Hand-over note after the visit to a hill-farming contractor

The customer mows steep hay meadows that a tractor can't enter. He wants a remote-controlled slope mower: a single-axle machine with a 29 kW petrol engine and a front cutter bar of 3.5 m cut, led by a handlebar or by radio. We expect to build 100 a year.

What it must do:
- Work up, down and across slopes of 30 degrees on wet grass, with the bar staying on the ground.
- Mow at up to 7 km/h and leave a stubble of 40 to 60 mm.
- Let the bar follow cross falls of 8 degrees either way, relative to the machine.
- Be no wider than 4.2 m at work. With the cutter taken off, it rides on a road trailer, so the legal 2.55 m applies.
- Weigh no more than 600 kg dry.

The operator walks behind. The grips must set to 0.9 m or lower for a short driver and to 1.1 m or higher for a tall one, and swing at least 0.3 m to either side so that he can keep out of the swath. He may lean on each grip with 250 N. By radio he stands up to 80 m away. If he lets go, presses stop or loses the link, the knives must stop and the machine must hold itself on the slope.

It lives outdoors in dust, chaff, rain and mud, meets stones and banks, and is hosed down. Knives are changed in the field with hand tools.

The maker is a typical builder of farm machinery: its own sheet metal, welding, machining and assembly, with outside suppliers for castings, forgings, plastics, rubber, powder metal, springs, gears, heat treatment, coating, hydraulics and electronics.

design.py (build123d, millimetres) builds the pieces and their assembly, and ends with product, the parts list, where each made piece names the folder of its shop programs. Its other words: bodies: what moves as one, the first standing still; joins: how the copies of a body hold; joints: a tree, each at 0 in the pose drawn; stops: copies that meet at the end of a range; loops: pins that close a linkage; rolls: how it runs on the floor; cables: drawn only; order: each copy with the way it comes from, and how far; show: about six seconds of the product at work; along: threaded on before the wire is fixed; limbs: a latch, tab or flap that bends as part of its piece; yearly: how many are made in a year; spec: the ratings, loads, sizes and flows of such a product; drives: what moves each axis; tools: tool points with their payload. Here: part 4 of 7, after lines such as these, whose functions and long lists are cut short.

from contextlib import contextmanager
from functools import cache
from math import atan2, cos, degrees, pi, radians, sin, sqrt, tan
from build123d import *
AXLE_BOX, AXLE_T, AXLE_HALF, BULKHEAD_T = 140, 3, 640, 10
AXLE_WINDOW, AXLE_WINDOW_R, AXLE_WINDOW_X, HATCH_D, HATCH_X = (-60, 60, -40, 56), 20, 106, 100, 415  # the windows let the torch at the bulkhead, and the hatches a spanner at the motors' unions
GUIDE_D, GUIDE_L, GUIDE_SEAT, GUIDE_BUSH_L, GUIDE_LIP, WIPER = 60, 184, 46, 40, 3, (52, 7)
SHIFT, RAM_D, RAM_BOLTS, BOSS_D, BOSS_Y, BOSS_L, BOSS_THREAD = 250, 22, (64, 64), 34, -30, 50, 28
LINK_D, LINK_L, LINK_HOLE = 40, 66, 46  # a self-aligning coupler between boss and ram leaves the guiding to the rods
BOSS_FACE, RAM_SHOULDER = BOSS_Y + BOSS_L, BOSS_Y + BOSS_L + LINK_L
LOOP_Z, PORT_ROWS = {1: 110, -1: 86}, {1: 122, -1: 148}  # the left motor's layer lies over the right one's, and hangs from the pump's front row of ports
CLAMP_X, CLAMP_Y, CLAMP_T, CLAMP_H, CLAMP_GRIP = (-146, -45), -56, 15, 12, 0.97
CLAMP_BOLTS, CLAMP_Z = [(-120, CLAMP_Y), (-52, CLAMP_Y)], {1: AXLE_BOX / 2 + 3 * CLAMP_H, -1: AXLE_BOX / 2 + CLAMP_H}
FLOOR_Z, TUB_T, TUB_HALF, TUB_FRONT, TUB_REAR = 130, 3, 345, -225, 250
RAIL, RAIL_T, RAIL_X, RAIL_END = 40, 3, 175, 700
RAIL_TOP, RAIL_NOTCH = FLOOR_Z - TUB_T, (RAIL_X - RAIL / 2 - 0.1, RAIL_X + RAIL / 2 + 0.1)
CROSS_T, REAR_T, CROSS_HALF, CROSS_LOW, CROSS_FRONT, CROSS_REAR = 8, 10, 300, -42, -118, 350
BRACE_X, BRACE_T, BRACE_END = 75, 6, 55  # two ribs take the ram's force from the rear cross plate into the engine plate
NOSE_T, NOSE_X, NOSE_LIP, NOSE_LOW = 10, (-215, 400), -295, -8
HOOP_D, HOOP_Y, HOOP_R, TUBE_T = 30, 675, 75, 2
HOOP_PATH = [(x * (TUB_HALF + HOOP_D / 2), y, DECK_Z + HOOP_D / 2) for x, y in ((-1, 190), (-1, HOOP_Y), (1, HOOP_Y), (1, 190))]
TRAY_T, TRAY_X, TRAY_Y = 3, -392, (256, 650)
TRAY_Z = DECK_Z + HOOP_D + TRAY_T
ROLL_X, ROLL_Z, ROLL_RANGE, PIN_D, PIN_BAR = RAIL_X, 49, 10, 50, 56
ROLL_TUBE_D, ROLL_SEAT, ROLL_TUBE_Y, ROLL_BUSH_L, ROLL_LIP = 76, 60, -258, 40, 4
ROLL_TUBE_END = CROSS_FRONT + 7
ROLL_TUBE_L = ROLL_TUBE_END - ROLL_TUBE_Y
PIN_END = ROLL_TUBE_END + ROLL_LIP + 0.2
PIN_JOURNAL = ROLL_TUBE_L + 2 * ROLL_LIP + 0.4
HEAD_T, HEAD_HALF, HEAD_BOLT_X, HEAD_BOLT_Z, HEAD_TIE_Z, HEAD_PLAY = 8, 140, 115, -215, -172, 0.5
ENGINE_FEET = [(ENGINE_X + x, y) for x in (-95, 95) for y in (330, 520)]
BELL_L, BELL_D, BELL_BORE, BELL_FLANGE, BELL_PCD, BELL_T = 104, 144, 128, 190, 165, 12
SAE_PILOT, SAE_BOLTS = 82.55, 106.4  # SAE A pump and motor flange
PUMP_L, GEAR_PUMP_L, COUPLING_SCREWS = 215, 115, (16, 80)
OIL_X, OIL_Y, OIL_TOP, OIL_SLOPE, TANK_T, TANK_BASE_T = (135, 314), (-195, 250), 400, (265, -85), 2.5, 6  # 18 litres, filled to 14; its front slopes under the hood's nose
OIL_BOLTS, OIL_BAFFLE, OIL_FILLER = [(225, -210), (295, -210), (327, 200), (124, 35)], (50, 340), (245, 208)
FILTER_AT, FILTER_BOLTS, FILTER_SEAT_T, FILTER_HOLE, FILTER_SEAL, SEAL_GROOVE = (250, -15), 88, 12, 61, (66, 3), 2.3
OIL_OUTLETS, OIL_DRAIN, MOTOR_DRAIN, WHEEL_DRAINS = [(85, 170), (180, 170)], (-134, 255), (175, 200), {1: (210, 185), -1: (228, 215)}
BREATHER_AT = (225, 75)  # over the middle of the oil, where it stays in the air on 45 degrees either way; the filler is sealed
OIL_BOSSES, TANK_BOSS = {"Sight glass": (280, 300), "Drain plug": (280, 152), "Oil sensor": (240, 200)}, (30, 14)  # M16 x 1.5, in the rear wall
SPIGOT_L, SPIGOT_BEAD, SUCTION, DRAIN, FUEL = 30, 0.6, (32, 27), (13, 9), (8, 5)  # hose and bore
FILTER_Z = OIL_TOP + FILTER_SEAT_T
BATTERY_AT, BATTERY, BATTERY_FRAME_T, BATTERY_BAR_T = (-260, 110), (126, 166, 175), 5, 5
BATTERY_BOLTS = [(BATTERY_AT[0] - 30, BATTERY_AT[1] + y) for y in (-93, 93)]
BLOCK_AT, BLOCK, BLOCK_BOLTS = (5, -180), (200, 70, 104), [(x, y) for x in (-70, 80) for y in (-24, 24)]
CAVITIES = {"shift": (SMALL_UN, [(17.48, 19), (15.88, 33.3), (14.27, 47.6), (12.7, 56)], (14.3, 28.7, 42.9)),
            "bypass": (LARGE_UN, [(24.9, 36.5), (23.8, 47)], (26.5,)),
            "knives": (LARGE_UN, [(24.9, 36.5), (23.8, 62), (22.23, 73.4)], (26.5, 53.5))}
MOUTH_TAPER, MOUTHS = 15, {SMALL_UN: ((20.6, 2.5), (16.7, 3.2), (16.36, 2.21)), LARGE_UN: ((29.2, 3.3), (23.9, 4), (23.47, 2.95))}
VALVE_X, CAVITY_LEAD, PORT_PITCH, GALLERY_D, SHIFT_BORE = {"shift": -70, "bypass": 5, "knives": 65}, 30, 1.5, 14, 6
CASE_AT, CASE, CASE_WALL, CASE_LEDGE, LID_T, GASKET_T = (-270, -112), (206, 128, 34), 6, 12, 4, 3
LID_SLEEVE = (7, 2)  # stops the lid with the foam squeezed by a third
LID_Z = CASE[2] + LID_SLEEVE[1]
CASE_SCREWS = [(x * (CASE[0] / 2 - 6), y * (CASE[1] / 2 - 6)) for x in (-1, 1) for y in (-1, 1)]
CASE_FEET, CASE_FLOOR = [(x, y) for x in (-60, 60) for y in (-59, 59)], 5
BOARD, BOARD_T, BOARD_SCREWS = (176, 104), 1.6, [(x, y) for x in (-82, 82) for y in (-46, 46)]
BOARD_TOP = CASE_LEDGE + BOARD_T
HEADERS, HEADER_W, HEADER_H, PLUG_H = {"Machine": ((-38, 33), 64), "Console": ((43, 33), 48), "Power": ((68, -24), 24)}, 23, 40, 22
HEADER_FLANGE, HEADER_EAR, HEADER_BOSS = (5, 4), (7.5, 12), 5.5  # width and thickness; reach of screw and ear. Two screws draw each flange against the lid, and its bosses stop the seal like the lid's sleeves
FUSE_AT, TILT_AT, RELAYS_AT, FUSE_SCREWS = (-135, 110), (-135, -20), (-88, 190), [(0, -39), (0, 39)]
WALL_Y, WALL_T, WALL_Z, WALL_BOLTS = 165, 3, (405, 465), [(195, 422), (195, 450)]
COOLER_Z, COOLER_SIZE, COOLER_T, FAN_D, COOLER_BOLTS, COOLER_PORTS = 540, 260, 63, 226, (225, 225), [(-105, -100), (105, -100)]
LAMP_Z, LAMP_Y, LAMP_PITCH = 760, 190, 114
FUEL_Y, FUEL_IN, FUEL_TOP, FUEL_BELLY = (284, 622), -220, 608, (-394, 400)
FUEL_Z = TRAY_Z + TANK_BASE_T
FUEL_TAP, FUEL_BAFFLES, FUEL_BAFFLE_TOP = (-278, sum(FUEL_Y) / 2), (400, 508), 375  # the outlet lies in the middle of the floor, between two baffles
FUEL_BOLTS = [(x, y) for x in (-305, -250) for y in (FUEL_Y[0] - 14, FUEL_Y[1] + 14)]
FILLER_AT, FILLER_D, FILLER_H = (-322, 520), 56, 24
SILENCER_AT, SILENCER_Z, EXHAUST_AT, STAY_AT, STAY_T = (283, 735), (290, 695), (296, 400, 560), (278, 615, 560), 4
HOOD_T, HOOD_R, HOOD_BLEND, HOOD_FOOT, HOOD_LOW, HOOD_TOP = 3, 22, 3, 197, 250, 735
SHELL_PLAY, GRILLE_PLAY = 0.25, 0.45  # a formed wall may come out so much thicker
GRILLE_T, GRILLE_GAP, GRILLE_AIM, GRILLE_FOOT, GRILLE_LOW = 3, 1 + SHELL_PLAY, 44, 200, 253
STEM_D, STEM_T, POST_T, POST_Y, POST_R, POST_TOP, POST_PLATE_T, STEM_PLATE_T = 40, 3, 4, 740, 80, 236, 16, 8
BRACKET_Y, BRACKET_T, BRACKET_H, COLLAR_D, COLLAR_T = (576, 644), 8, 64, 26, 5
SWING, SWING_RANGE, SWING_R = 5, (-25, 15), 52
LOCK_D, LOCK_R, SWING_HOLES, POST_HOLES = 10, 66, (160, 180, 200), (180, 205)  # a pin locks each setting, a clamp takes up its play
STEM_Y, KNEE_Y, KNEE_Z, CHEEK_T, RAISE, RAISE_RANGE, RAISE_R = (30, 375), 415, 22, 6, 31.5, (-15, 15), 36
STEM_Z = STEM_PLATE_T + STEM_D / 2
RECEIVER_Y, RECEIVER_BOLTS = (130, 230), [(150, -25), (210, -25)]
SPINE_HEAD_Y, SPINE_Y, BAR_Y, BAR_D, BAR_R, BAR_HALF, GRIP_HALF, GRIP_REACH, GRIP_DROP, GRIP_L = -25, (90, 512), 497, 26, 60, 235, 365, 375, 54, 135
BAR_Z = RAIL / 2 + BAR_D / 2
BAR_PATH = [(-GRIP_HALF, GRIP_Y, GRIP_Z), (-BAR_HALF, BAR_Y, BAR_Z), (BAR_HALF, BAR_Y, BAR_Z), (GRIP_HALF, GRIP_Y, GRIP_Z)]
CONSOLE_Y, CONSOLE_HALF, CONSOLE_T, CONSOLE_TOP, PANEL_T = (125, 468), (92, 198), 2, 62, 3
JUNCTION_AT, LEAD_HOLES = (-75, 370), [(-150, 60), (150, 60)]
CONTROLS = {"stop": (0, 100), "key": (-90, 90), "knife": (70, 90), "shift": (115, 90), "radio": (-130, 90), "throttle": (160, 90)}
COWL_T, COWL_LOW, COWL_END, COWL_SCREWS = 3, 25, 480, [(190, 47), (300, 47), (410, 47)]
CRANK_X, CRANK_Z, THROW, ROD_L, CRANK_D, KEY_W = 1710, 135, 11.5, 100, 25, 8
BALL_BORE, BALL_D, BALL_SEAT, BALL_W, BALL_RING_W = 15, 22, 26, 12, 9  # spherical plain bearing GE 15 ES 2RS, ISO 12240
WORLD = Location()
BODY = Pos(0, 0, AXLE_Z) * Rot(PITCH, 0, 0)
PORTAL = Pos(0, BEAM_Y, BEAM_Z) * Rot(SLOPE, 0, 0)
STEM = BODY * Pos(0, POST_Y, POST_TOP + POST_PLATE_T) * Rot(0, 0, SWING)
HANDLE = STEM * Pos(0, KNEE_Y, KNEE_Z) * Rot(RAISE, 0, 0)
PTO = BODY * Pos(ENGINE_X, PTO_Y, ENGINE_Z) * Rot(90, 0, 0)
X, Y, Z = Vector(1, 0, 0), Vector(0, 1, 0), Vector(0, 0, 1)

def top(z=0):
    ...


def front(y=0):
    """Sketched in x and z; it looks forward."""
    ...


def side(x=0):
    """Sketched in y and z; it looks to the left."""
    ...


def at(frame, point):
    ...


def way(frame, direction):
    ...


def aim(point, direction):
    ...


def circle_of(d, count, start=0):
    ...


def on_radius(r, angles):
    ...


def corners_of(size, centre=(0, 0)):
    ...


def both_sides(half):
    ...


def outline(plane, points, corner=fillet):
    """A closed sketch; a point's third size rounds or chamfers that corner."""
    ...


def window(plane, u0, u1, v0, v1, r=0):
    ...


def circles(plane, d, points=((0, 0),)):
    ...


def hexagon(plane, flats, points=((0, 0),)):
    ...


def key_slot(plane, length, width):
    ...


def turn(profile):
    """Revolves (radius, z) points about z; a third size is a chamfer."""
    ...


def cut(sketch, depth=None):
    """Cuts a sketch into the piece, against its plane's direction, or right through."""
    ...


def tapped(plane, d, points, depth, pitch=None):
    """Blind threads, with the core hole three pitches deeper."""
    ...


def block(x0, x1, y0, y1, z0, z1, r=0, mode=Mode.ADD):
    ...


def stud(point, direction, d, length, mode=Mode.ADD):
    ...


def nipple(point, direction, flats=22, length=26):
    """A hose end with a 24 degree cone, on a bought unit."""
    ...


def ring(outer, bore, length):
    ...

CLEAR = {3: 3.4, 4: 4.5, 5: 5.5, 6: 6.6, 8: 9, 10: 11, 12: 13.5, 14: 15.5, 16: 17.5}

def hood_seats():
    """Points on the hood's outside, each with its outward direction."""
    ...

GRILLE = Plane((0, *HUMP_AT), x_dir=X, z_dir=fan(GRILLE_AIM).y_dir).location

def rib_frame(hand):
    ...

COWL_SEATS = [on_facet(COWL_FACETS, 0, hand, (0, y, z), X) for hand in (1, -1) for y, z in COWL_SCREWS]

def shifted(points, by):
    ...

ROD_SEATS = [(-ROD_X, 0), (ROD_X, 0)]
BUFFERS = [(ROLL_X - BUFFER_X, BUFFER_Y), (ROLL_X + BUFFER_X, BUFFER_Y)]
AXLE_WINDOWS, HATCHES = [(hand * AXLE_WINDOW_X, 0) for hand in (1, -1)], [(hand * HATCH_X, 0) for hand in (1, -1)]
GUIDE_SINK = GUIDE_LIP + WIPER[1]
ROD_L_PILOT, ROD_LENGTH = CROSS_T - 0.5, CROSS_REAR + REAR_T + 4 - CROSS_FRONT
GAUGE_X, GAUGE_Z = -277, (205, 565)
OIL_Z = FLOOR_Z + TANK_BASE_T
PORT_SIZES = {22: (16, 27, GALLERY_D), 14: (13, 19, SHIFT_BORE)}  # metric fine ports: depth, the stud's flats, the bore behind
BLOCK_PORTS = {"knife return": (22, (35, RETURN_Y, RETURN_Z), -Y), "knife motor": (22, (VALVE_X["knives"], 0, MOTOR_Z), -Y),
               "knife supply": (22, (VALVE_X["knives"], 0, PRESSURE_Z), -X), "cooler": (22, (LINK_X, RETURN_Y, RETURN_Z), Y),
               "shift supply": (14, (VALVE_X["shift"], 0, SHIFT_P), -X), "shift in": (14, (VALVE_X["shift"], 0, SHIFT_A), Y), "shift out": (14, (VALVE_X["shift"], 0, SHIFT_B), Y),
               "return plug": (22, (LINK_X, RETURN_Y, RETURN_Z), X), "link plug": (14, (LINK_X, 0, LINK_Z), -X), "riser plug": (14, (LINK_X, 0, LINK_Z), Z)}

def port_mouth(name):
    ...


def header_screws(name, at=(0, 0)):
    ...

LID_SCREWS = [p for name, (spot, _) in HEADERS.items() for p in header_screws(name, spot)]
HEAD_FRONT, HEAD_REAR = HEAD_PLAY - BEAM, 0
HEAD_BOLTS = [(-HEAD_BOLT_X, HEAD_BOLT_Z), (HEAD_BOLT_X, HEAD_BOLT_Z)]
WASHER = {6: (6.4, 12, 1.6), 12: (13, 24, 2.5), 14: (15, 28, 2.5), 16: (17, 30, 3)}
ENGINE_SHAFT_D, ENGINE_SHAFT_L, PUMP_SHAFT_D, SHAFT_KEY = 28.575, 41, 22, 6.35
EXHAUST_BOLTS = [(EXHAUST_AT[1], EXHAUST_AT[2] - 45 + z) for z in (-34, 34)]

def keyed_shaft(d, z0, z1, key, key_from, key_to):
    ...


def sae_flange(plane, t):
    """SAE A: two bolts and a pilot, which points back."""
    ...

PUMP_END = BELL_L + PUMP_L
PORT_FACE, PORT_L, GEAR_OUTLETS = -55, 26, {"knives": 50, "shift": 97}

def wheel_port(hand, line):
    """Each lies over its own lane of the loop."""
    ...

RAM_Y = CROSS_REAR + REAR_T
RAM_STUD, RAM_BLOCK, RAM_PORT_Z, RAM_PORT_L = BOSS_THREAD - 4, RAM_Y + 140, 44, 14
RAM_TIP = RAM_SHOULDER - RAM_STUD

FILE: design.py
def make_shift_ram():
    with BuildPart() as part:
        stud((0, RAM_TIP, 0), Y, 16, BOSS_THREAD)
        stud((0, RAM_SHOULDER, 0), Y, RAM_D, RAM_Y + 20 - RAM_SHOULDER)
        stud((0, RAM_Y + 20, 0), Y, 39.9, 20)
    return part.part


def make_rod_coupler():
    """Its stud floats 1 mm sideways and tilts 4 degrees in its body, without end play; the ball and plate inside are left out"""
    with BuildPart() as part:
        turn([(0, -RAM_STUD), (8, -RAM_STUD, 1), (8, 0), (11, 0), (11, 12), (LINK_D / 2, 12, 2), (LINK_D / 2, LINK_L - 14, 2), (0, LINK_L - 14)])
        extrude(hexagon(top(), 24), amount=8)
        extrude(hexagon(top(LINK_L), 30), amount=-14)
        cut(circles(top(LINK_L), 16), BOSS_THREAD)
    return part.part


def make_buffer(d, high, thread, length):
    """A rubber buffer under z = 0, with a stud, or tapped if length is negative."""
    with BuildPart() as part:
        stud((0, 0, 0), -Z, d, high)
        if length > 0:
            stud((0, 0, 0), Z, thread, length)
        else:
            cut(circles(top(), thread), -length)
    return part.part


def make_oil_cooler():
    """The core lies against z = 0, and its fan reaches back through the wall."""
    half = COOLER_SIZE / 2
    with BuildPart() as part:
        block(-half, half, -half, half, 0, COOLER_T, 10)
        for k in range(-5, 8):
            block(14 - half, half - 14, 16 * k - 3, 16 * k + 3, COOLER_T - 6, COOLER_T, mode=Mode.SUBTRACT)
        stud((0, 0, 0), -Z, FAN_D, 40)
        cut(circles(Plane((0, 0, -40), z_dir=-Z), FAN_D - 8), 30)
        stud((0, 0, 0), -Z, 90, 55)
        for x, y in COOLER_PORTS:
            nipple((x, y, COOLER_T), Z, 27)
        cut(circles(Plane((0, 0, 0), z_dir=-Z), 6, corners_of(COOLER_BOLTS)), 14)
    return part.part


def make_return_filter():
    """Its inlet points along -y."""
    bore, cord = FILTER_SEAL
    with BuildPart() as part:
        extrude(key_slot(top(), 110, 82), amount=8)
        turn([(0, -150), (30, -150, 4), (30, 0), (33, 0), (33, 48), (27, 48), (27, 62, 3), (0, 62)])
        stud((0, 0, 28), -Y, 34, 38)
        nipple((0, -38, 28), -Y, 27)
        cut(circles(top(), CLEAR[6], circle_of(FILTER_BOLTS, 2)))
        add(ring(bore + 2.8 * cord, bore, SEAL_GROOVE), mode=Mode.SUBTRACT)
    return part.part


def make_o_ring(bore, cord):
    with BuildPart() as part:
        Torus((bore + cord) / 2, cord / 2)
    return part.part


def make_filler_cap():
    with BuildPart() as part:
        turn([(0, -14), (24, -14, 1), (24, 0), (36, 0, 2), (36, 22, 4), (0, 22)])
        cut(circles(top(22), 10, circle_of(78, 10)), 22)
    return part.part


def make_level_gauge():
    """A sight tube between two weld bosses."""
    with BuildPart() as part:
        for z in GAUGE_Z:
            stud((0, 0, z), Y, 24, 34)
        stud((0, 22, GAUGE_Z[0]), Z, 16, GAUGE_Z[1] - GAUGE_Z[0])
    return part.part


def make_battery():
    w, d, h = BATTERY
    with BuildPart() as part:
        block(-w / 2, w / 2, -d / 2, d / 2, 0, h, 6)
        for y in (-62, 62):
            block(30, 54, y - 10, y + 10, h, h + 16, 3)
    return part.part


def make_fuse_holder():
    with BuildPart() as part:
        block(-11, 11, -32, 32, 0, 24, 5)
        block(-11, 11, -46, 46, 0, 4, 5)
        cut(circles(top(), CLEAR[4], FUSE_SCREWS))
    return part.part


RELAY_BOX_H = 52


def make_relay_box():
    with BuildPart() as part:
        block(-24, 24, -32, 32, 0, RELAY_BOX_H, 5)
        block(-11, 11, -46, 46, 0, 4, 5)
        cut(circles(top(), CLEAR[4], FUSE_SCREWS))
    return part.part


def make_junction_block():
    with BuildPart() as part:
        block(-22, 22, -32, 32, 0, 30, 5)
        block(-11, 11, -46, 46, 0, 4, 5)
        cut(circles(top(), CLEAR[4], FUSE_SCREWS))
    return part.part


COIL_PLUG, OIL_SENSOR_L, TAP_OUTLET = 30, 18, (30, 16)


def port_radius(name):
    return (SHIFT_BORE if name == "shift" else GALLERY_D) / 2


def cage_start(name):
    """Where a cartridge's thread ends, just short of its first side port."""
    return port_radius(name) + 1.5 - CAVITIES[name][2][0]


def make_cartridge_valve(name, flats, coils):
    """Its cage has a neck at each side port, and a land with its seals in each step of the cavity; these inner seals are left out"""
    size, steps, ports = CAVITIES[name]
    r, (throat, below) = size[0] / 2, MOUTHS[size][1]
    neck, cage = steps[-1][0] / 2 - 2.5, [(throat / 2, 0), (throat / 2, -below), (r, -below - r + throat / 2), (r, cage_start(name))]
    land_ends = [depth - port_radius(name) for depth in ports[1:]] + [steps[-1][1] - 0.5]
    for (_, shoulder), (bore, _), end in zip(steps, steps[1:], land_ends):
        cage += [(neck, cage[-1][1]), (neck, -shoulder - 1.5), (bore / 2 - 0.02, -shoulder - 1.5), (bore / 2 - 0.02, -end)]
    high = 10 + 40 * coils
    with BuildPart() as part:
        turn([(0, 0), *cage, (0, cage[-1][1])])
        extrude(hexagon(top(), flats), amount=10)
        turn([(0, 10), (17, 10, 2), (17, high, 2), (8, high), (8, high + 8, 1), (0, high + 8)])
        for k in range(coils):
            block(10, COIL_PLUG, -8, 8, 20 + 40 * k, 40 + 40 * k, 2)
    return part.part


def make_hose_stud(size):
    depth, flats, bore = PORT_SIZES[size]
    with BuildPart() as part:
        stud((0, 0, 0), -Z, size, depth - 3)
        nipple((0, 0, 0), Z, flats)
        cut(circles(top(), bore))
    return part.part


def make_port_plug(size, length, head):
    with BuildPart() as part:
        turn([(0, -length), (size / 2, -length, 1), (size / 2, 0), (head / 2, 0), (head / 2, 4, 1), (0, 4)])
        cut(hexagon(top(4), round(0.45 * size)), 7)
    return part.part


def make_sight_glass():
    with BuildPart() as part:
        turn([(0, -10), (8, -10, 1), (8, 0), (9, 0), (9, 7), (6, 9), (0, 9)])
        extrude(hexagon(top(), 22), amount=6)
    return part.part

def make_oil_sensor():
    """A level switch with a thermistor in its tip."""
    with BuildPart() as part:
        turn([(0, -45), (5, -45, 2), (5, -10), (8, -10), (8, 0), (7, 0), (7, OIL_SENSOR_L), (0, OIL_SENSOR_L)])
        extrude(hexagon(top(), 22), amount=6)
    return part.part


def make_breather():
    with BuildPart() as part:
        turn([(0, -10), (8, -10, 1), (8, 0), (9, 0), (9, 26), (22, 26, 2), (22, 56, 5), (0, 56)])
        extrude(hexagon(top(), 22), amount=8)
    return part.part


DRAIN_ELBOW = (14, 36)  # from its seat to the tail's axis, and from there to the tail's tip


def make_drain_elbow():
    """Its tail points along y."""
    out, tail = DRAIN_ELBOW
    with BuildPart() as part:
        turn([(0, -10), (8, -10, 1), (8, 0), (9, 0), (9, out + 9, 2), (0, out + 9)])
        extrude(hexagon(top(), 22), amount=5)
        stud((0, 0, out), Y, DRAIN[0], tail)
    return part.part


def make_fuel_tap():
    """Its outlet points along -y."""
    with BuildPart() as part:
        turn([(0, -10), (8, -10, 1), (8, 0), (9, 0), (9, 26, 2), (0, 26)])
        extrude(hexagon(top(), 22), amount=6)
        stud((0, 0, TAP_OUTLET[1]), -Y, FUEL[0], TAP_OUTLET[0])
        stud((0, 0, TAP_OUTLET[1]), X, 6, 14)
        block(14, 17, -16, 16, TAP_OUTLET[1] - 5, TAP_OUTLET[1] + 5)
    return part.part


def make_hose_coupler(d, flats, sleeve, start):
    """A flat-face coupler pair, ISO 16028, on a bulkhead stud."""
    r, end = flats / 2 - 1.5, start + 46
    with BuildPart() as part:
        turn([(0, -34), (d / 2, -34, 1), (d / 2, 0), (r, 0), (r, start), (sleeve / 2, start, 2), (sleeve / 2, end, 2), (r, end), (r, 128), (12, 128), (12, 176, 2), (0, 176)])
        for z, high in ((0, 12), (28, 14), (106, 16)):
            extrude(hexagon(top(z), flats), amount=high)
    return part.part


def make_thin_nut(d, flats, high):
    with BuildPart() as part:
        extrude(hexagon(top(), flats), amount=high)
        cut(circles(top(), d))
    return part.part


HEADER_LID = LID_Z - BOARD_TOP
HEADER_SEAT = HEADER_LID - LID_SLEEVE[1]


def header_flange(name, z):
    u, v, ear = HEADERS[name][1] / 2, HEADER_W / 2 + HEADER_FLANGE[0], HEADER_EAR[1]
    return outline(top(z), both_sides([(u + HEADER_FLANGE[0], -v, 4), (u + ear, -5, 4), (u + ear, 5, 4), (u + HEADER_FLANGE[0], v, 4)]))


def make_header(name):
    """Its flange has two blind brass inserts; the plug's latch catches under a nib on its side."""
    u, v = HEADERS[name][1] / 2, HEADER_W / 2
    with BuildPart() as part:
        block(-u, u, -v, v, 0, HEADER_H, 3)
        extrude(header_flange(name, HEADER_SEAT), amount=HEADER_FLANGE[1], dir=-Z)
        extrude(circles(top(HEADER_SEAT), HEADER_BOSS, header_screws(name)), amount=LID_SLEEVE[1])
        cut(circles(top(HEADER_LID), 3, header_screws(name)), 5)
        block(-4, 4, -v - 0.7, -v, HEADER_H - 7, HEADER_H - 5)
        cut(window(top(HEADER_H), 2 - u, u - 2, 2 - v, v - 2, 2), 14)
    return part.part


def make_header_seal(name):
    """It surrounds the lid's window, and each of the two screws."""
    u, v = HEADERS[name][1] / 2, HEADER_W / 2
    with BuildPart() as part:
        extrude(header_flange(name, (HEADER_SEAT + HEADER_LID - GASKET_T) / 2), amount=GASKET_T, dir=Z)
        cut(window(top(), -u - 1, u + 1, -v - 1, v + 1, 4))
        cut(circles(top(), HEADER_BOSS, header_screws(name)))
    return part.part


def make_plug(name):
    u, v = HEADERS[name][1] / 2, HEADER_W / 2
    with BuildPart() as part:
        block(2.1 - u, u - 2.1, 2.1 - v, v - 2.1, HEADER_H - 13, HEADER_H, 2)
        block(-u - 1, u + 1, -v, v, HEADER_H, HEADER_H + PLUG_H, 3)
        arm, barb, root = -v - 0.8, HEADER_H - 7, HEADER_H + PLUG_H
        latch = [(arm, barb - 3), (-v - 0.1, barb - 0.6), (-v - 0.1, barb), (arm, barb), (arm, root - 3), (-v, root - 3), (-v, root), (arm - 1.2, root), (arm - 1.2, barb - 3)]
        extrude(outline(side(), latch), amount=4, both=True)
    return part.part


def make_inclinometer():
    with BuildPart() as part:
        block(-17, 17, -30, 30, 0, 22, 5)
        block(-11, 11, -46, 46, 0, 4, 5)
        cut(circles(top(), CLEAR[4], FUSE_SCREWS))
    return part.part


def make_work_lamp():
    with BuildPart() as part:
        block(-12, 12, -14, 14, 0, 22, 3)
        extrude(circles(front(-30), 60, [(0, 48)]), amount=-62, taper=8)
        stud((0, -30, 48), -Y, 72, 12)
        tapped(Plane((0, 0, 0), z_dir=-Z), 6, [(0, 0)], 12)
    return part.part


def make_work_lamp_lens():
    with BuildPart() as part:
        extrude(circles(front(-42), 62, [(0, 48)]), amount=7, taper=45)
    return part.part


def make_nose_lamp():
    with BuildPart() as part:
        turn([(0, -18), (8, -18), (8, -HOOD_T - 1.5), (8.5, -HOOD_T), (8, -HOOD_T), (8, SHELL_PLAY), (13, SHELL_PLAY), (13, 3), (7, 8), (0, 8)])
    return part.part


def make_radio_receiver():
    with BuildPart() as part:
        extrude(window(side(), RECEIVER_Y[0] - 5, RECEIVER_Y[1] + 5, -125, -8, 10), amount=-48)
        stud((-24, RECEIVER_Y[0] - 5, -62), -Y, 30, 14)
        extrude(circles(side(-8), 62, [(RECEIVER_Y[0] - 45, -62)]), amount=-32)
        cut(circles(side(), 6, RECEIVER_BOLTS), 12)
    return part.part


def make_lock_pin(grip):
    """Its balls spring out beyond the grip, and sink when the button is pressed."""
    r = LOCK_D / 2 - 0.03
    with BuildPart() as part:
        turn([(0, -grip - 9), (r, -grip - 9, 1), (r, 0), (9, 0), (9, 4), (6.5, 8), (6.5, 22), (12, 26), (12, 30, 1), (4, 30), (4, 35, 1), (0, 35)])
    return part.part


def make_clamp_lever():
    with BuildPart() as part:
        turn([(0, -20), (6, -20, 1), (6, 0), (12, 0), (12, 12), (14, 12), (13, 40, 3), (0, 40)])
        extrude(outline(front(6), [(0, 22), (92, 42, 4), (92, 52, 4), (0, 38)]), amount=12)
    return part.part


def make_grip():
    """Along z, on the tube's end at z = 0; it is stretched 3 % over the tube."""
    bore = 0.97 * BAR_D / 2
    with BuildPart() as part:
        turn([(bore, -GRIP_L), (23, -GRIP_L, 2), (23, -GRIP_L + 8, 2), (16.5, -GRIP_L + 8), (17.5, -GRIP_L / 2), (16.5, 0, 2), (bore, 0)])
    return part.part


def make_tube_plug(d):
    with BuildPart() as part:
        shank = d / 2 - TUBE_T + 0.4
        turn([(0, -12), (shank, -12, 1), (shank, 0), (d / 2, 0), (d / 2, 4, 1.5), (0, 4)])
    return part.part


def make_grommet(bore, hole, wall):
    r = hole / 2
    with BuildPart() as part:
        turn([(bore / 2, 2), (r + 2.5, 2, 1), (r + 2.5, 0), (r, 0), (r, -wall), (r + 0.8, -wall), (r - 0.2, -wall - 2), (bore / 2, -wall - 2)])
    return part.part


def make_hatch_cover():
    r = HATCH_D / 2
    with BuildPart() as part:
        turn([(0, 2), (r + 4, 2, 1), (r + 4, 0), (r, 0), (r, -AXLE_T), (r + 0.8, -AXLE_T), (r - 0.2, -AXLE_T - 2), (r - 3, -AXLE_T - 2), (r - 3, 0), (0, 0)])
    return part.part


def make_lead_bush():
    with BuildPart() as part:
        turn([(2.5, 2), (5.5, 2, 0.5), (5.5, 0), (4.3, 0), (4.3, -4, 0.5), (2.5, -4)])
    return part.part


def make_edge_trim(edges, r, wall):
    """Lines a window in a sheet under z = 0."""
    u0, u1, v0, v1 = edges
    with BuildPart() as part:
        for z, high, grown in ((0, 1.5, 6), (-wall, wall, 0), (-wall - 2, 2, 0.8)):
            block(u0 - grown, u1 + grown, v0 - grown, v1 + grown, z, z + high, r + grown)
        cut(window(top(), u0 + 2, u1 - 2, v0 + 2, v1 - 2, r - 2))
    return part.part


def make_switch_pod():
    with BuildPart() as part:
        block(-20, 20, -22, 34, -25, 25, 10)
        for z in (-11, 11):
            stud((0, 34, z), Y, 14, 8)
        cut(circles(top(), BAR_D))
    return part.part


LEVER_AT, LEVER_RANGE = (3, 31), 30


def make_bar_end_switch():
    """The hold-to-run switch; its plug is spread in the tube's end."""
    with BuildPart() as part:
        turn([(0, -30), (BAR_D / 2 - 2, -30, 1), (BAR_D / 2 - 2, 0), (16, 0), (16, 18, 3), (0, 18)])
        for x in (-10, 6.2):
            extrude(outline(side(x), [(-8, 16), (10, 16), (12, 38, 7), (-6, 38, 7)]), amount=3.8)
        stud((-10, *LEVER_AT), X, 5, 20)
    return part.part


def make_hold_lever():
    with BuildPart() as part:
        extrude(outline(side(), [(-4, 24, 5), (26, 26, 6), (128, -98, 3), (135, -92, 3), (32, 36, 12), (-4, 38, 5)]), amount=6, both=True)
        cut(circles(side(), 5.1, [LEVER_AT]))
    return part.part


def panel_switch(d, body, depth):
    """The part of a panel switch behind and in the panel, whose face is z = 0."""
    turn([(0, -PANEL_T - depth), (body / 2, -PANEL_T - depth), (body / 2, -PANEL_T), (d / 2, -PANEL_T), (d / 2, 0), (d / 2 + 3, 0), (d / 2 + 3, 5, 1), (0, 5)])


def make_stop_button():
    with BuildPart() as part:
        panel_switch(22, 22, 40)
        turn([(0, 5), (9, 5), (9, 16), (20, 16), (20, 24), (12, 30), (0, 30)])
    return part.part


def make_key_switch():
    with BuildPart() as part:
        panel_switch(22, 22, 40)
        extrude(outline(front(1.5), both_sides([(4, 5), (4, 14), (12, 18, 3), (12, 36, 6)])), amount=3)
    return part.part


def make_toggle_switch():
    with BuildPart() as part:
        panel_switch(12, 12, 25)
        turn([(0, 5), (2, 5), (3, 24, 1), (0, 24)])
    return part.part


def make_throttle_knob():
    """A sealed potentiometer, whose detents keep the engine's speed as it is set."""
    with BuildPart() as part:
        panel_switch(12, 12, 25)
        turn([(0, 5), (15, 5), (15, 8), (12, 8), (11, 24, 2), (0, 24)])
        block(-2, 2, 0, 15, 8, 24)
    return part.part


MOTOR_L, HOSE_END_L = 128, 115
MOTOR_HOSES = [(Vector(x, y, 180), Vector(-0.25, -0.7, 0.72).normalized()) for x, y in ((-62, -70), (-28, -52), (8, -70))]


def make_knife_motor():
    """Along z from its flange, to the rear."""
    with BuildPart() as part:
        sae_flange(top().rotated((0, 0, 90)), 14)
        block(-62, 42, -41, 41, 14, MOTOR_L - 22, 22)
        block(-60, 40, -39, 39, 14, MOTOR_L, 24)
        for start, direction in MOTOR_HOSES:
            stud(start - direction * 85, direction, 30, 85)
            stud(start, -direction, 18, 14, Mode.SUBTRACT)
        cut(circles(top(60), CRANK_D + 0.1), 70)
    return part.part


def make_hose_end():
    with BuildPart() as part:
        extrude(hexagon(top(), 27), amount=22)
        turn([(0, -12), (9, -12, 1), (9, 22), (8, 22), (8, 55), (12.5, 55, 1), (12.5, HOSE_END_L, 1), (0, HOSE_END_L)])
    return part.part


def make_knife_motor_shaft():
    with BuildPart() as part:
        keyed_shaft(CRANK_D, -46, 60, KEY_W, -46, -24)
    return part.part


def make_ball_joint_inner_ring():
    with BuildPart() as part:
        Sphere(BALL_D / 2)
        extrude(circles(top(), BALL_SEAT), amount=BALL_W / 2, both=True, mode=Mode.INTERSECT)
        cut(circles(top(), BALL_BORE))
    return part.part


def make_ball_joint_outer_ring():
    with BuildPart() as part:
        extrude(circles(top(), BALL_SEAT), amount=BALL_RING_W / 2, both=True)
        Sphere(BALL_D / 2 + 0.03, mode=Mode.SUBTRACT)
    return part.part


# ---------------------------------------------------------------- the pieces' places, in the order of assembly
PLACES, JOINS, ORDER, BODIES = {}, [], [], {"chassis": []}
open_steps = [ORDER]


def place(piece, body, frame, *spots):
    """Adds copies of a piece to a body, and gives their names."""
    names = []
    for spot in spots or (WORLD,):
        PLACES.setdefault(piece, []).append(frame * spot)
        names.append(f"{piece}-{len(PLACES[piece])}")
    BODIES.setdefault(body, []).extend(names)
    return names


def put_round(names, frame, *moves):
    """The way in bends: straight moves, from the place outward."""
    open_steps[-1].append({"put": names, "path": [list(at(frame, move) - frame.position) for move in moves]})


def put(names, frame=WORLD, direction=None, travel=0):
    open_steps[-1].append({"put": names, "from": list(way(frame, direction)), "travel": travel} if direction else {"put": names})
    return names


def fit(piece, body, frame, direction=None, travel=0, *spots):
    return put(place(piece, body, frame, *spots), frame, direction, travel)


def fasten(piece, body, frame, points, direction, travel):
    """Screws, nuts, washers and studs, which come in along their own axis."""
    return fit(piece, body, frame, direction, travel, *(aim(p, direction) for p in points))


def join(how, names, *others):
    JOINS.extend([name, other, how] for name in names for some in others for other in some)
    return names


@contextmanager
def group(name, frame=WORLD, direction=None, travel=0, path=None):
    open_steps.append([])
    yield
    steps = open_steps.pop()
    open_steps[-1].append({"group": name, "steps": steps})
    if path:
        put_round(["@" + name], frame, *path)
    else:
        put(["@" + name], frame, direction, travel)


def level(z, points):
    return [(x, y, z) for x, y in points]


def upright(y, points):
    return [(x, y, z) for x, z in points]


FLIP = Rot(180, 0, 0)
HANDS = {"left": 1, "right": -1}

# Chassis weldment, MAG welded in a jig
with group("chassis weldment"):
    tub = fit("Tub", "chassis", BODY)
    rails = join("weld", fit("Rail", "chassis", BODY, -Z, 50, *(Pos(x, RAIL_END, RAIL_TOP - RAIL / 2) for x in (-RAIL_X, RAIL_X))), tub)
    deck = join("weld", fit("Engine plate", "chassis", BODY, Z, 50), rails)
    cross = join("weld", fit("Front cross plate", "chassis", BODY, -Z, 60, Pos(0, CROSS_FRONT, 0)), tub, rails)
    ram_plate = join("weld", fit("Rear cross plate", "chassis", BODY, -Z, 60, Pos(0, RAM_Y, 0)), rails, deck)
    nose = join("weld", fit("Nose plate", "chassis", BODY, -Y, 50), rails)
    roll_tube = join("weld", fit("Roll tube", "chassis", BODY, -Y, 200, Location(Plane((ROLL_X, ROLL_TUBE_Y, ROLL_Z), x_dir=-Z, z_dir=Y))), cross, nose)
    hoop = join("weld", fit("Guard hoop", "chassis", BODY, Z, 400), tub, deck)
    join("weld", fit("Battery frame", "chassis", BODY, Z, 400, Pos(*BATTERY_AT, FLOOR_Z)), tub)
    post = join("weld", fit("Post", "chassis", BODY, Y, 160), deck)
    brackets = join("weld", fit("Post bracket", "chassis", BODY, -Z, 70, *(Pos(0, y, RAIL_TOP) for y in BRACKET_Y)), post, rails, deck)
    join("weld", fit("Ram brace", "chassis", BODY, -Z, 180, *(Pos(x, 0, 0) for x in (-BRACE_X, BRACE_X))), ram_plate, deck, brackets[:1])
    join("weld", fit("Post plate", "chassis", BODY, Z, 30, Pos(0, POST_Y, POST_TOP + POST_PLATE_T)), post)
    join("weld", fit("Tank tray", "chassis", BODY, Z, 60), hoop, deck)
    for p, n in hood_seats()["skirt"]:
        join("weld", fasten("Standoff", "chassis", BODY, [p - n * HOOD_T], n, 70), tub)
join("press", fit("Roll bush", "chassis", BODY, -Y, 80, aim((ROLL_X, ROLL_TUBE_Y, ROLL_Z), Y)), roll_tube)
join("press", fit("Roll bush", "chassis", BODY, Y, 60, aim((ROLL_X, ROLL_TUBE_END, ROLL_Z), -Y)), roll_tube)
join("press", fasten("Hoop plug", "chassis", BODY, [HOOP_PATH[0], HOOP_PATH[-1]], -Y, 20), hoop)
fasten("Grease nipple", "chassis", BODY, [(ROLL_X, ROLL_TUBE_Y + ROLL_TUBE_L / 2, ROLL_Z - ROLL_TUBE_D / 2)], -Z, 15)
buffers = fit("Roll buffer", "chassis", BODY, -Z, 40, *(Pos(p) for p in level(FLOOR_Z + 2 - NOSE_T, BUFFERS)))
fasten("Lock nut M8", "chassis", BODY, level(FLOOR_Z + 2, BUFFERS), Z, 25)
join("snap", fit("Floor edge trim", "chassis", BODY, Z, 15, Pos(0, 0, FLOOR_Z)), tub)

# Main fuse, inclinometer, relay box, valve block and controller
for piece, spot in (("Fuse holder", FUSE_AT), ("Inclinometer", TILT_AT), ("Relay box", RELAYS_AT)):
    fit(piece, "chassis", BODY, Z, 60, Pos(*spot, FLOOR_Z))
    fasten("Cap screw M4x12", "chassis", BODY, level(FLOOR_Z + 4, shifted(FUSE_SCREWS, spot)), Z, 20)
    fasten("Lock nut M4", "chassis", BODY, level(RAIL_TOP, shifted(FUSE_SCREWS, spot)), -Z, 200)
VALVES = BODY * Pos(*BLOCK_AT, FLOOR_Z)
CARTRIDGES = {"shift": ("Shift valve", 22, 2), "bypass": ("Bypass valve", 32, 1), "knives": ("Cartridge valve", 32, 1)}  # piece, flats, coils
with group("valve block", BODY, Z, 400):
    fit("Valve block", "chassis", VALVES)
    for name, (size, _, out) in BLOCK_PORTS.items():
        piece = "port plug" if "plug" in name else "hose stud"
        fasten(piece.capitalize() if size == 22 else "Small " + piece, "chassis", VALVES, [port_mouth(name)[0]], out, 20)
    for name, x in VALVE_X.items():
        mouth, piece, cord = Pos(x, 0, BLOCK[2]) * Rot(0, 0, 180), CARTRIDGES[name][0], MOUTHS[CAVITIES[name][0]][2][1]
        put(place(piece, "chassis", VALVES, mouth) + place(piece + " seal", "chassis", VALVES, mouth * Pos(0, 0, -cord / 2)), VALVES, Z, 80)
fasten("Hex bolt M8x16", "chassis", VALVES, level(-TUB_T, BLOCK_BOLTS), -Z, 200)
CONTROLLER, SOCKETS = BODY * Pos(*CASE_AT, FLOOR_Z) * Rot(0, 0, 90), {}
with group("controller", BODY, path=[Z * 60, X * 40, Z * 340]):
    fit("Controller case", "chassis", CONTROLLER)
    with group("board", CONTROLLER, Z, 40):
        board = fit("Controller board", "chassis", CONTROLLER, None, 0, Pos(0, 0, CASE_LEDGE))
        for name, (spot, _) in HEADERS.items():
            header, seal = (place(piece, "chassis", CONTROLLER, Pos(*spot, BOARD_TOP)) for piece in (f"{name} header", f"{name} header seal"))
            put(header + seal, CONTROLLER, Z, 10)
            SOCKETS[name] = join("solder", header, board)
    fasten("Cap screw M3x8", "chassis", CONTROLLER, level(BOARD_TOP, BOARD_SCREWS), Z, 45)
    fit("Controller gasket", "chassis", CONTROLLER, Z, 30, Pos(0, 0, (CASE[2] + LID_Z - GASKET_T) / 2))
    fasten("Lid sleeve", "chassis", CONTROLLER, level(CASE[2], CASE_SCREWS), Z, 10)
    fit("Controller lid", "chassis", CONTROLLER, Z, 30, Pos(0, 0, LID_Z))
    fasten("Cap screw M4x12", "chassis", CONTROLLER, level(LID_Z + LID_T, CASE_SCREWS), Z, 20)
    fasten("Cap screw M3x8", "chassis", CONTROLLER, level(LID_Z + LID_T, LID_SCREWS), Z, 20)
fasten("Cap screw M4x10", "chassis", CONTROLLER, level(-TUB_T, CASE_FEET), -Z, 20)
for name, (spot, _) in HEADERS.items():
    join("snap", fit(f"{name} plug", "chassis", CONTROLLER, Z, 25, Pos(*spot, BOARD_TOP)), SOCKETS[name])

# Oil tank, TIG welded
FILTER, DRAIN_SEAT = BODY * Pos(*FILTER_AT, FILTER_Z) * Rot(0, 0, -90), BODY * Location(Plane((OIL_X[0] - TANK_BOSS[1], *OIL_DRAIN), x_dir=-Y, z_dir=-X))
with group("oil tank", BODY, Z - X * 0.04, 450):
    base = fit("Oil tank base", "chassis", BODY)
    baffle = join("weld", fit("Oil tank baffle", "chassis", BODY, Z, 30), base)
    shell = join("weld", fit("Oil tank shell", "chassis", BODY, Z, 220), base)
    ported = join("weld", fit("Oil tank port side", "chassis", BODY, -X, 30, Pos(OIL_X[0], 0, 0)), base, shell, baffle)
    join("weld", fit("Oil tank side", "chassis", BODY, X, 30, Pos(OIL_X[1] - TANK_T, 0, 0)), base, shell)
    join("weld", fasten("Suction spigot", "chassis", BODY, [(OIL_X[0], y, z) for y, z in OIL_OUTLETS], -X, 30), ported)
    join("weld", fasten("Fuel spigot", "chassis", BODY, [(OIL_X[0], y, z) for y, z in WHEEL_DRAINS.values()], -X, 30), ported)
    join("weld", fasten("Tank boss", "chassis", BODY, [(OIL_X[0], *OIL_DRAIN)], -X, 30), ported)
    join("weld", fasten("Tank boss", "chassis", BODY, [(*BREATHER_AT, OIL_TOP)], Z, 30), shell)
    join("weld", fasten("Drain spigot", "chassis", BODY, upright(OIL_Y[0], [MOTOR_DRAIN]), -Y, 30), shell)
    join("weld", fasten("Tank boss", "chassis", BODY, upright(OIL_Y[1], OIL_BOSSES.values()), Y, 30), shell)
    join("weld", fasten("Filler neck", "chassis", BODY, [(*OIL_FILLER, OIL_TOP)], Z, 30), shell)
    join("weld", fit("Filter seat", "chassis", BODY, Z, 30, Pos(*FILTER_AT, OIL_TOP) * Rot(0, 0, -90)), shell)
    for piece, spot in OIL_BOSSES.items():
        fasten(piece, "chassis", BODY, upright(OIL_Y[1] + TANK_BOSS[1], [spot]), Y, 55)
    fasten("Oil cap", "chassis", BODY, [(*OIL_FILLER, OIL_TOP + FILLER_H)], Z, 30)
    fasten("Breather", "chassis", BODY, [(*BREATHER_AT, OIL_TOP + TANK_BOSS[1])], Z, 30)
    fit("Drain elbow", "chassis", DRAIN_SEAT, Z, 30)
    fit("Filter seal", "chassis", BODY, Z, 10, Pos(*FILTER_AT, FILTER_Z + SEAL_GROOVE / 2))
    fit("Return filter", "chassis", FILTER, Z, 170)
    fasten("Cap screw M6x16", "chassis", FILTER, level(8, circle_of(FILTER_BOLTS, 2)), Z, 25)
fasten("Hex bolt M8x20", "chassis", BODY, level(OIL_Z, OIL_BOLTS), Z, 380)
fasten("Lock nut M8", "chassis", BODY, level(RAIL_TOP, OIL_BOLTS), -Z, 200)

# Implement head
with group("implement head", BODY, -Y, 200):
    head = fit("Head rear plate", "portal", PORTAL)
    pin = join("weld", put(place("Roll pin", "portal", BODY, Pos(ROLL_X, PIN_END, ROLL_Z) * Rot(90, 0, 0)), BODY, -Y, 260), head)
    sleeves = fasten("Head sleeve", "portal", PORTAL, upright(-HEAD_T, HEAD_BOLTS + [(x, HEAD_TIE_Z) for x, _ in HEAD_BOLTS]), -Y, 30)
    join("weld", sleeves, head)
    join("weld", fit("Head front plate", "portal", PORTAL, -Y, 30, Pos(0, HEAD_FRONT + HEAD_T, 0)), sleeves, pin)
    stop_plate = join("weld", fit("Stop plate", "portal", BODY, Y, 170, Pos(ROLL_X, PIN_END - PIN_JOURNAL, ROLL_Z)), pin)
fasten("Pin washer", "portal", BODY, [(ROLL_X, PIN_END, ROLL_Z)], Y, 30)
fasten("Hex bolt M16x30", "portal", BODY, [(ROLL_X, PIN_END + 8, ROLL_Z)], Y, 40)

# Axle beam on its rods
AXLE_ENDS = {name: BODY * Location(Plane((0, 0, 0), x_dir=Y * hand, z_dir=X * hand)) for name, hand in HANDS.items()}
with group("axle", BODY, -Z, 200):
    axle = fit("Axle beam", "axle", BODY)
    bulkhead = join("weld", fit("Axle bulkhead", "axle", BODY, X, AXLE_HALF + 20), axle)
    join("weld", fasten("Ram boss", "axle", BODY, [(0, BOSS_Y, 0)], Y, 110), bulkhead)
    guides = join("weld", fasten("Guide tube", "axle", BODY, upright(-GUIDE_L / 2, ROD_SEATS), Y, 180), axle)
    for end in AXLE_ENDS.values():
        join("weld", fit("Motor flange", "axle", end, Z, 30, Pos(0, 0, AXLE_HALF)), axle)
    for guide, (x, _) in zip(guides, ROD_SEATS):
        for hand in (1, -1):
            join("press", fit("Guide bush", "axle", BODY, Y * hand, 60, aim((x, hand * (GUIDE_L / 2 - GUIDE_SINK), 0), -Y * hand)), [guide])
            join("press", fit("Rod wiper", "axle", BODY, Y * hand, 15, aim((x, hand * GUIDE_L / 2, 0), -Y * hand)), [guide])
    join("snap", fit("Axle edge trim", "axle", BODY, Z, 15, *(Pos(p) for p in level(AXLE_BOX / 2, AXLE_WINDOWS))), axle)
    fasten("Rod coupler", "axle", BODY, [(0, BOSS_FACE, 0)], Y, 90)
    for z in sorted(CLAMP_Z.values()):
        for half in (WORLD, FLIP):
            fit("Hose clamp", "axle", BODY, Z, 30, Pos(0, CLAMP_Y, z) * half)
    fasten("Washer M6", "axle", BODY, level(CLAMP_Z[1] + CLAMP_H, CLAMP_BOLTS), Z, 10)
    fasten("Hex bolt M6x65", "axle", BODY, level(CLAMP_Z[1] + CLAMP_H + WASHER[6][2], CLAMP_BOLTS), Z, 70)
    for x, y in CLAMP_BOLTS:
        put_round(place("Lock nut M6", "axle", BODY, aim((x, y, AXLE_BOX / 2 - AXLE_T), -Z)), BODY, -Z * 20, Vector(-AXLE_WINDOW_X - x, -y, 0), Z * 90)
fasten("Guide rod", "chassis", BODY, upright(CROSS_FRONT, ROD_SEATS), Y, ROD_LENGTH + 20)
fasten("Pin washer", "chassis", BODY, upright(CROSS_FRONT - CROSS_T, ROD_SEATS), -Y, 20)
fasten("Hex bolt M16x30", "chassis", BODY, upright(CROSS_FRONT - CROSS_T - 8, ROD_SEATS), -Y, 40)
put(place("Shift cylinder", "chassis", BODY) + place("Shift ram", "axle", BODY), BODY, Y, 320)
for hand in HANDS.values():
    bolts = [aim(p, Y) for p in upright(RAM_Y + 14, corners_of(RAM_BOLTS)) if p[0] * hand > 0]
    put_round(place("Hex bolt M10x25", "chassis", BODY, *bolts), BODY, Y * 30, X * hand * 25, -Z * 200)

# Engine and pumps
with group("power pack", BODY, Z, 650):
    put(place("Engine", "chassis", BODY) + place("Air cleaner", "chassis", BODY) + place("Engine shaft", "engine shaft", PTO))
    fit("Jaw coupling", "engine shaft", PTO, Z, 60)
    fasten("Set screw M6x10", "engine shaft", PTO, [(ENGINE_SHAFT_D / 2 + 0.4 * SHAFT_KEY + 10, 0, COUPLING_SCREWS[0])], X, 30)
    fit("Bell housing", "chassis", PTO, Z, 100)
    fasten("Cap screw M10x30", "chassis", PTO, level(BELL_T, circle_of(BELL_PCD, 4, 45)), Z, 40)
    put(place("Travel pump", "chassis", PTO) + place("Pump shaft", "engine shaft", PTO), PTO, Z, 70)
    fasten("Cap screw M10x30", "chassis", PTO, level(BELL_L + 14, circle_of(SAE_BOLTS, 2)), Z, 40)
    fasten("Set screw M6x12", "engine shaft", PTO, [(PUMP_SHAFT_D / 2 + 0.4 * SHAFT_KEY + 12, 0, COUPLING_SCREWS[1])], X, 80)
    fit("Gear pump", "chassis", PTO, Z, 30, Pos(0, 0, PUMP_END))
    fasten("Cap screw M10x30", "chassis", PTO, level(PUMP_END + 14, circle_of(SAE_BOLTS, 2, 90)), Z, 40)
fasten("Hex bolt M10x25", "chassis", BODY, level(RAIL_TOP, ENGINE_FEET), -Z, 250)
ELBOWS = {hand: [Pos(at(BODY.inverse() * PTO, wheel_port(hand, line)) - Z * PORT_L) for line in ("outer", "inner")] for hand in PORT_ROWS}
put_round(place("Hose elbow", "chassis", BODY, *ELBOWS[1]), BODY, -Z * 15, Y * 25, -Z * 220)
fit("Long hose elbow", "chassis", BODY, -Z, 260, *ELBOWS[-1])
fit("Silencer", "chassis", BODY, X, 150)
fasten("Hex bolt M8x20", "chassis", BODY, [(EXHAUST_AT[0] + 8, y, z) for y, z in EXHAUST_BOLTS], X, 90)
fasten("Hex bolt M8x16", "chassis", BODY, [Vector(STAY_AT) + X * STAY_T], X, 30)

# Fuel tank, TIG welded
with group("fuel tank", BODY, Z, 600):
    base = fit("Fuel tank base", "chassis", BODY)
    back = join("weld", fit("Fuel tank back", "chassis", BODY, Z, 30), base)
    join("weld", fit("Fuel tank baffle", "chassis", BODY, -X, 30, *(Pos(0, y, 0) for y in FUEL_BAFFLES)), base, back)
    skin = join("weld", fit("Fuel tank skin", "chassis", BODY, -X, 140), base, back)
    fore = join("weld", fit("Fuel tank front", "chassis", BODY, -Y, 30, Pos(0, FUEL_Y[0], 0)), base, skin, back)
    aft = join("weld", fit("Fuel tank end", "chassis", BODY, Y, 30, Pos(0, FUEL_Y[1] + TANK_T, 0)), base, skin, back)
    join("weld", fit("Fuel tank band", "chassis", BODY, Y, 200, Pos(0, sum(FUEL_Y) / 2, 0)), skin)
    join("weld", fasten("Filler neck", "chassis", BODY, [(*FILLER_AT, FUEL_TOP)], Z, 30), skin)
    join("weld", fasten("Fuel spigot", "chassis", BODY, [(GAUGE_X, FUEL_Y[0] - TANK_T, GAUGE_Z[1])], -Y, 30), fore)
    join("weld", fasten("Tank boss", "chassis", BODY, [(*FUEL_TAP, TRAY_Z)], -Z, 30), base)
    join("weld", fit("Heat shield", "chassis", BODY, X, 60), back)
    join("weld", fit("Level gauge", "chassis", BODY, Y, 30, Pos(GAUGE_X, FUEL_Y[1] + TANK_T, 0)), aft)
    fasten("Filler cap", "chassis", BODY, [(*FILLER_AT, FUEL_TOP + FILLER_H)], Z, 30)
fasten("Hex bolt M8x20", "chassis", BODY, level(FUEL_Z, FUEL_BOLTS), Z, 21)
put_round(place("Lock nut M8", "chassis", BODY, *(aim(p, -Z) for p in level(TRAY_Z - TRAY_T, FUEL_BOLTS))), BODY, -Z * 60, -X * 220)
TAP = BODY * Pos(*FUEL_TAP, TRAY_Z - TANK_BOSS[1]) * Rot(0, 180, 0)
fit("Fuel tap", "chassis", TAP, Z, 200)

# Battery and cooler
fit("Battery", "chassis", BODY, Z, 400, Pos(*BATTERY_AT, FLOOR_Z))
fit("Battery bar", "chassis", BODY, Z, 30, Pos(BATTERY_BOLTS[0][0], BATTERY_AT[1], FLOOR_Z + BATTERY[2]))
fasten("Threaded rod M6x205", "chassis", BODY, level(FLOOR_Z + BATTERY[2] + 16, BATTERY_BOLTS), Z, 400)
fasten("Lock nut M6", "chassis", BODY, level(FLOOR_Z + BATTERY[2] + BATTERY_BAR_T, BATTERY_BOLTS), Z, 200)
fasten("Lock nut M6", "chassis", BODY, level(RAIL_TOP, BATTERY_BOLTS), -Z, 25)
COOLER = BODY * Pos(0, WALL_Y, COOLER_Z) * Rot(90, 0, 0)
with group("cooler", BODY, Z, 400):
    fit("Cooler wall", "chassis", BODY)
    fit("Oil cooler", "chassis", COOLER, Z, 70)
    fasten("Cap screw M6x12", "chassis", COOLER, level(-WALL_T, corners_of(COOLER_BOLTS)), -Z, 20)
for hand in HANDS.values():
    fasten("Button screw M8x16", "chassis", BODY, [(hand * TUB_HALF, y, z) for y, z in WALL_BOLTS], X * hand, 25)
    fasten("Lock nut M8", "chassis", BODY, [(hand * (TUB_HALF - TUB_T - WALL_T), y, z) for y, z in WALL_BOLTS], -X * hand, 20)

# Hood and lamps
with group("hood", BODY, Z, 520):
    hood = fit("Hood", "chassis", BODY)
    for p, n in hood_seats()["grille"]:
        fasten("Nylon washer M5", "chassis", BODY, [p + n * (SHELL_PLAY - 0.02)], n, 20)
    fit("Grille", "chassis", BODY * GRILLE, Z, 120)
    put(place("Left rib", "chassis", BODY, rib_frame(1).location) + place("Right rib", "chassis", BODY, rib_frame(-1).location), BODY * GRILLE, Z, 60)
    (p, n), *others = hood_seats()["grille"]
    fasten("Button screw M5x16", "chassis", BODY, [p + n * (GRILLE_GAP + GRILLE_T + GRILLE_PLAY)], n, 30)
    fasten("Lock nut M5", "chassis", BODY, [p - n * (HOOD_T + 0.05)], -n, 20)
    for p, n in others:
        fasten("Button screw M5x16", "chassis", BODY, [p - n * (HOOD_T + 0.05)], -n, 30)
    for p, n in hood_seats()["hump"]:
        fasten("Button screw M6x12", "chassis", BODY, [p + n * SHELL_PLAY], n, 20)
        put(place("Hood buffer", "chassis", BODY, aim(p - n * HOOD_T, n)), BODY, -n, 20)
    for p, n in hood_seats()["eyes"]:
        join("snap", fasten("Nose lamp", "chassis", BODY, [p], n, 30), hood)
for p, n in hood_seats()["skirt"]:
    fasten("Button screw M6x12", "chassis", BODY, [p + n * SHELL_PLAY], n, 20)
LAMPS = [(k * LAMP_PITCH, LAMP_Y, LAMP_Z) for k in (-1, 0, 1)]
for p in LAMPS:
    put(place("Work lamp", "chassis", BODY, Pos(p)) + place("Work lamp lens", "chassis", BODY, Pos(p)), BODY, Z, 80)
fasten("Cap screw M6x12", "chassis", BODY, [(x, y, z - WALL_T) for x, y, z in LAMPS], -Z, 15)

# Stem and handlebar
with group("stem", BODY, Z, 150):
    stem_plate = fit("Stem plate", "stem", STEM)
    stem = join("weld", put(place("Stem tube", "stem", STEM, aim((0, STEM_Y[0], STEM_Z), Y)), STEM, Z, 30), stem_plate)
    cheeks = [join("weld", fit("Knee cheek", "stem", STEM, X * hand, 30, Pos(x, KNEE_Y, KNEE_Z)), stem)[0] for hand, x in ((1, STEM_D / 2), (-1, -STEM_D / 2 - CHEEK_T))]
    join("weld", fit("Receiver tab", "stem", STEM, -Z, 30), stem)
fit("Radio receiver", "stem", STEM, -X, 80, Pos(-1.5, 0, 0))
fasten("Cap screw M6x12", "stem", STEM, [(1.5, y, z) for y, z in RECEIVER_BOLTS], X, 20)
fit("Pivot collar", "chassis", STEM, Z, 25, aim((0, 0, STEM_PLATE_T + 0.2), -Z))
fasten("Hex bolt M16x30", "chassis", STEM, [(0, 0, STEM_PLATE_T + 0.2 + COLLAR_T)], Z, 45)
swing_clamp = fit("Clamp lever", "chassis", BODY, Z, 35, Pos(SWING_R, POST_Y, POST_TOP + POST_PLATE_T + STEM_PLATE_T))
SWING_LOCK = (*on_radius(LOCK_R, SWING_HOLES)[-1], STEM_PLATE_T)
fasten("Swing pin", "swing pin", STEM, [SWING_LOCK], Z, 45)
GRIPS = {name: HANDLE * Location(Plane(Vector(end), x_dir=Z.cross(Vector(end) - Vector(start)), z_dir=Vector(end) - Vector(start)))
         for name, (end, start) in (("right", BAR_PATH[:2]), ("left", BAR_PATH[:1:-1]))}
PANEL_Y = CONSOLE_Y[1] + PANEL_T
with group("handlebar", HANDLE, Y, 160):
    spine = fit("Spine", "handlebar", HANDLE)
    join("weld", fit("Spine head", "handlebar", HANDLE, -Y, 30), spine)
    console = join("weld", fit("Console", "handlebar", HANDLE, -Z, 100), spine)
    panel = join("weld", fit("Control panel", "handlebar", HANDLE, Y, 60), spine, console)
    tube = join("weld", fit("Handle tube", "handlebar", HANDLE, Z, 40), spine)
    for p, n in COWL_SEATS:
        join("weld", fasten("Standoff", "handlebar", HANDLE, [p - n * COWL_T], n, 70), console)
    for piece, nut, spots in (("Stop button", "Thin nut M22", ["stop"]), ("Key switch", "Thin nut M22", ["key"]), ("Toggle switch", "Thin nut M12", ["knife", "shift", "radio"]),
                              ("Throttle knob", "Thin nut M12", ["throttle"])):
        fasten(piece, "handlebar", HANDLE, upright(PANEL_Y, [CONTROLS[s] for s in spots]), Y, 55)
        fasten(nut, "handlebar", HANDLE, upright(CONSOLE_Y[1], [CONTROLS[s] for s in spots]), -Y, 50)
    join("snap", fasten("Grommet", "handlebar", HANDLE, upright(PANEL_Y, LEAD_HOLES), Y, 10), panel)
    join("press", fasten("Lead bush", "handlebar", HANDLE, [(LEAD_HOLES[0][0], BAR_Y, BAR_Z + BAR_D / 2)], Z, 10), tube)
    fit("Junction block", "handlebar", HANDLE, Z, 180, Pos(*JUNCTION_AT, -RAIL / 2))
    fasten("Cap screw M4x12", "handlebar", HANDLE, level(4 - RAIL / 2, shifted(FUSE_SCREWS, JUNCTION_AT)), Z, 60)
    fasten("Lock nut M4", "handlebar", HANDLE, level(-RAIL / 2 - CONSOLE_T, shifted(FUSE_SCREWS, JUNCTION_AT)), -Z, 15)
    fit("Cowl", "handlebar", HANDLE, Z, 160)
    for p, n in COWL_SEATS:
        fasten("Button screw M6x12", "handlebar", HANDLE, [p], n, 20)
    for frame in GRIPS.values():
        join("clamp", fit("Switch pod", "handlebar", frame, Z, 220, Pos(0, 0, -GRIP_L - 40)), tube)
        join("press", fit("Grip", "handlebar", frame, Z, 150), tube)
    bar_end = put(place("Bar end switch", "handlebar", GRIPS["right"]) + place("Hold lever", "hold lever", GRIPS["right"]), GRIPS["right"], Z, 140)
    join("clamp", bar_end[:1], tube)
    join("press", fit("Bar plug", "handlebar", GRIPS["left"], Z, 20), tube)
CHEEK_X = STEM_D / 2 + CHEEK_T
fasten("Hex bolt M16x75", "stem", HANDLE, [(-CHEEK_X, 0, 0)], -X, 90)
fasten("Lock nut M16", "stem", HANDLE, [(CHEEK_X, 0, 0)], X, 40)
raise_clamp = fit("Clamp lever", "handlebar", HANDLE, X, 30, Location(Plane((CHEEK_X, RAISE_R, 0), x_dir=-Z, z_dir=X)))
RAISE_LOCK = (CHEEK_X, LOCK_R, 0)
fasten("Height pin", "height pin", HANDLE, [RAISE_LOCK], X, 75)

# Wheel motors and rollers
ROLLERS, SPIKE_TIPS = {}, {}
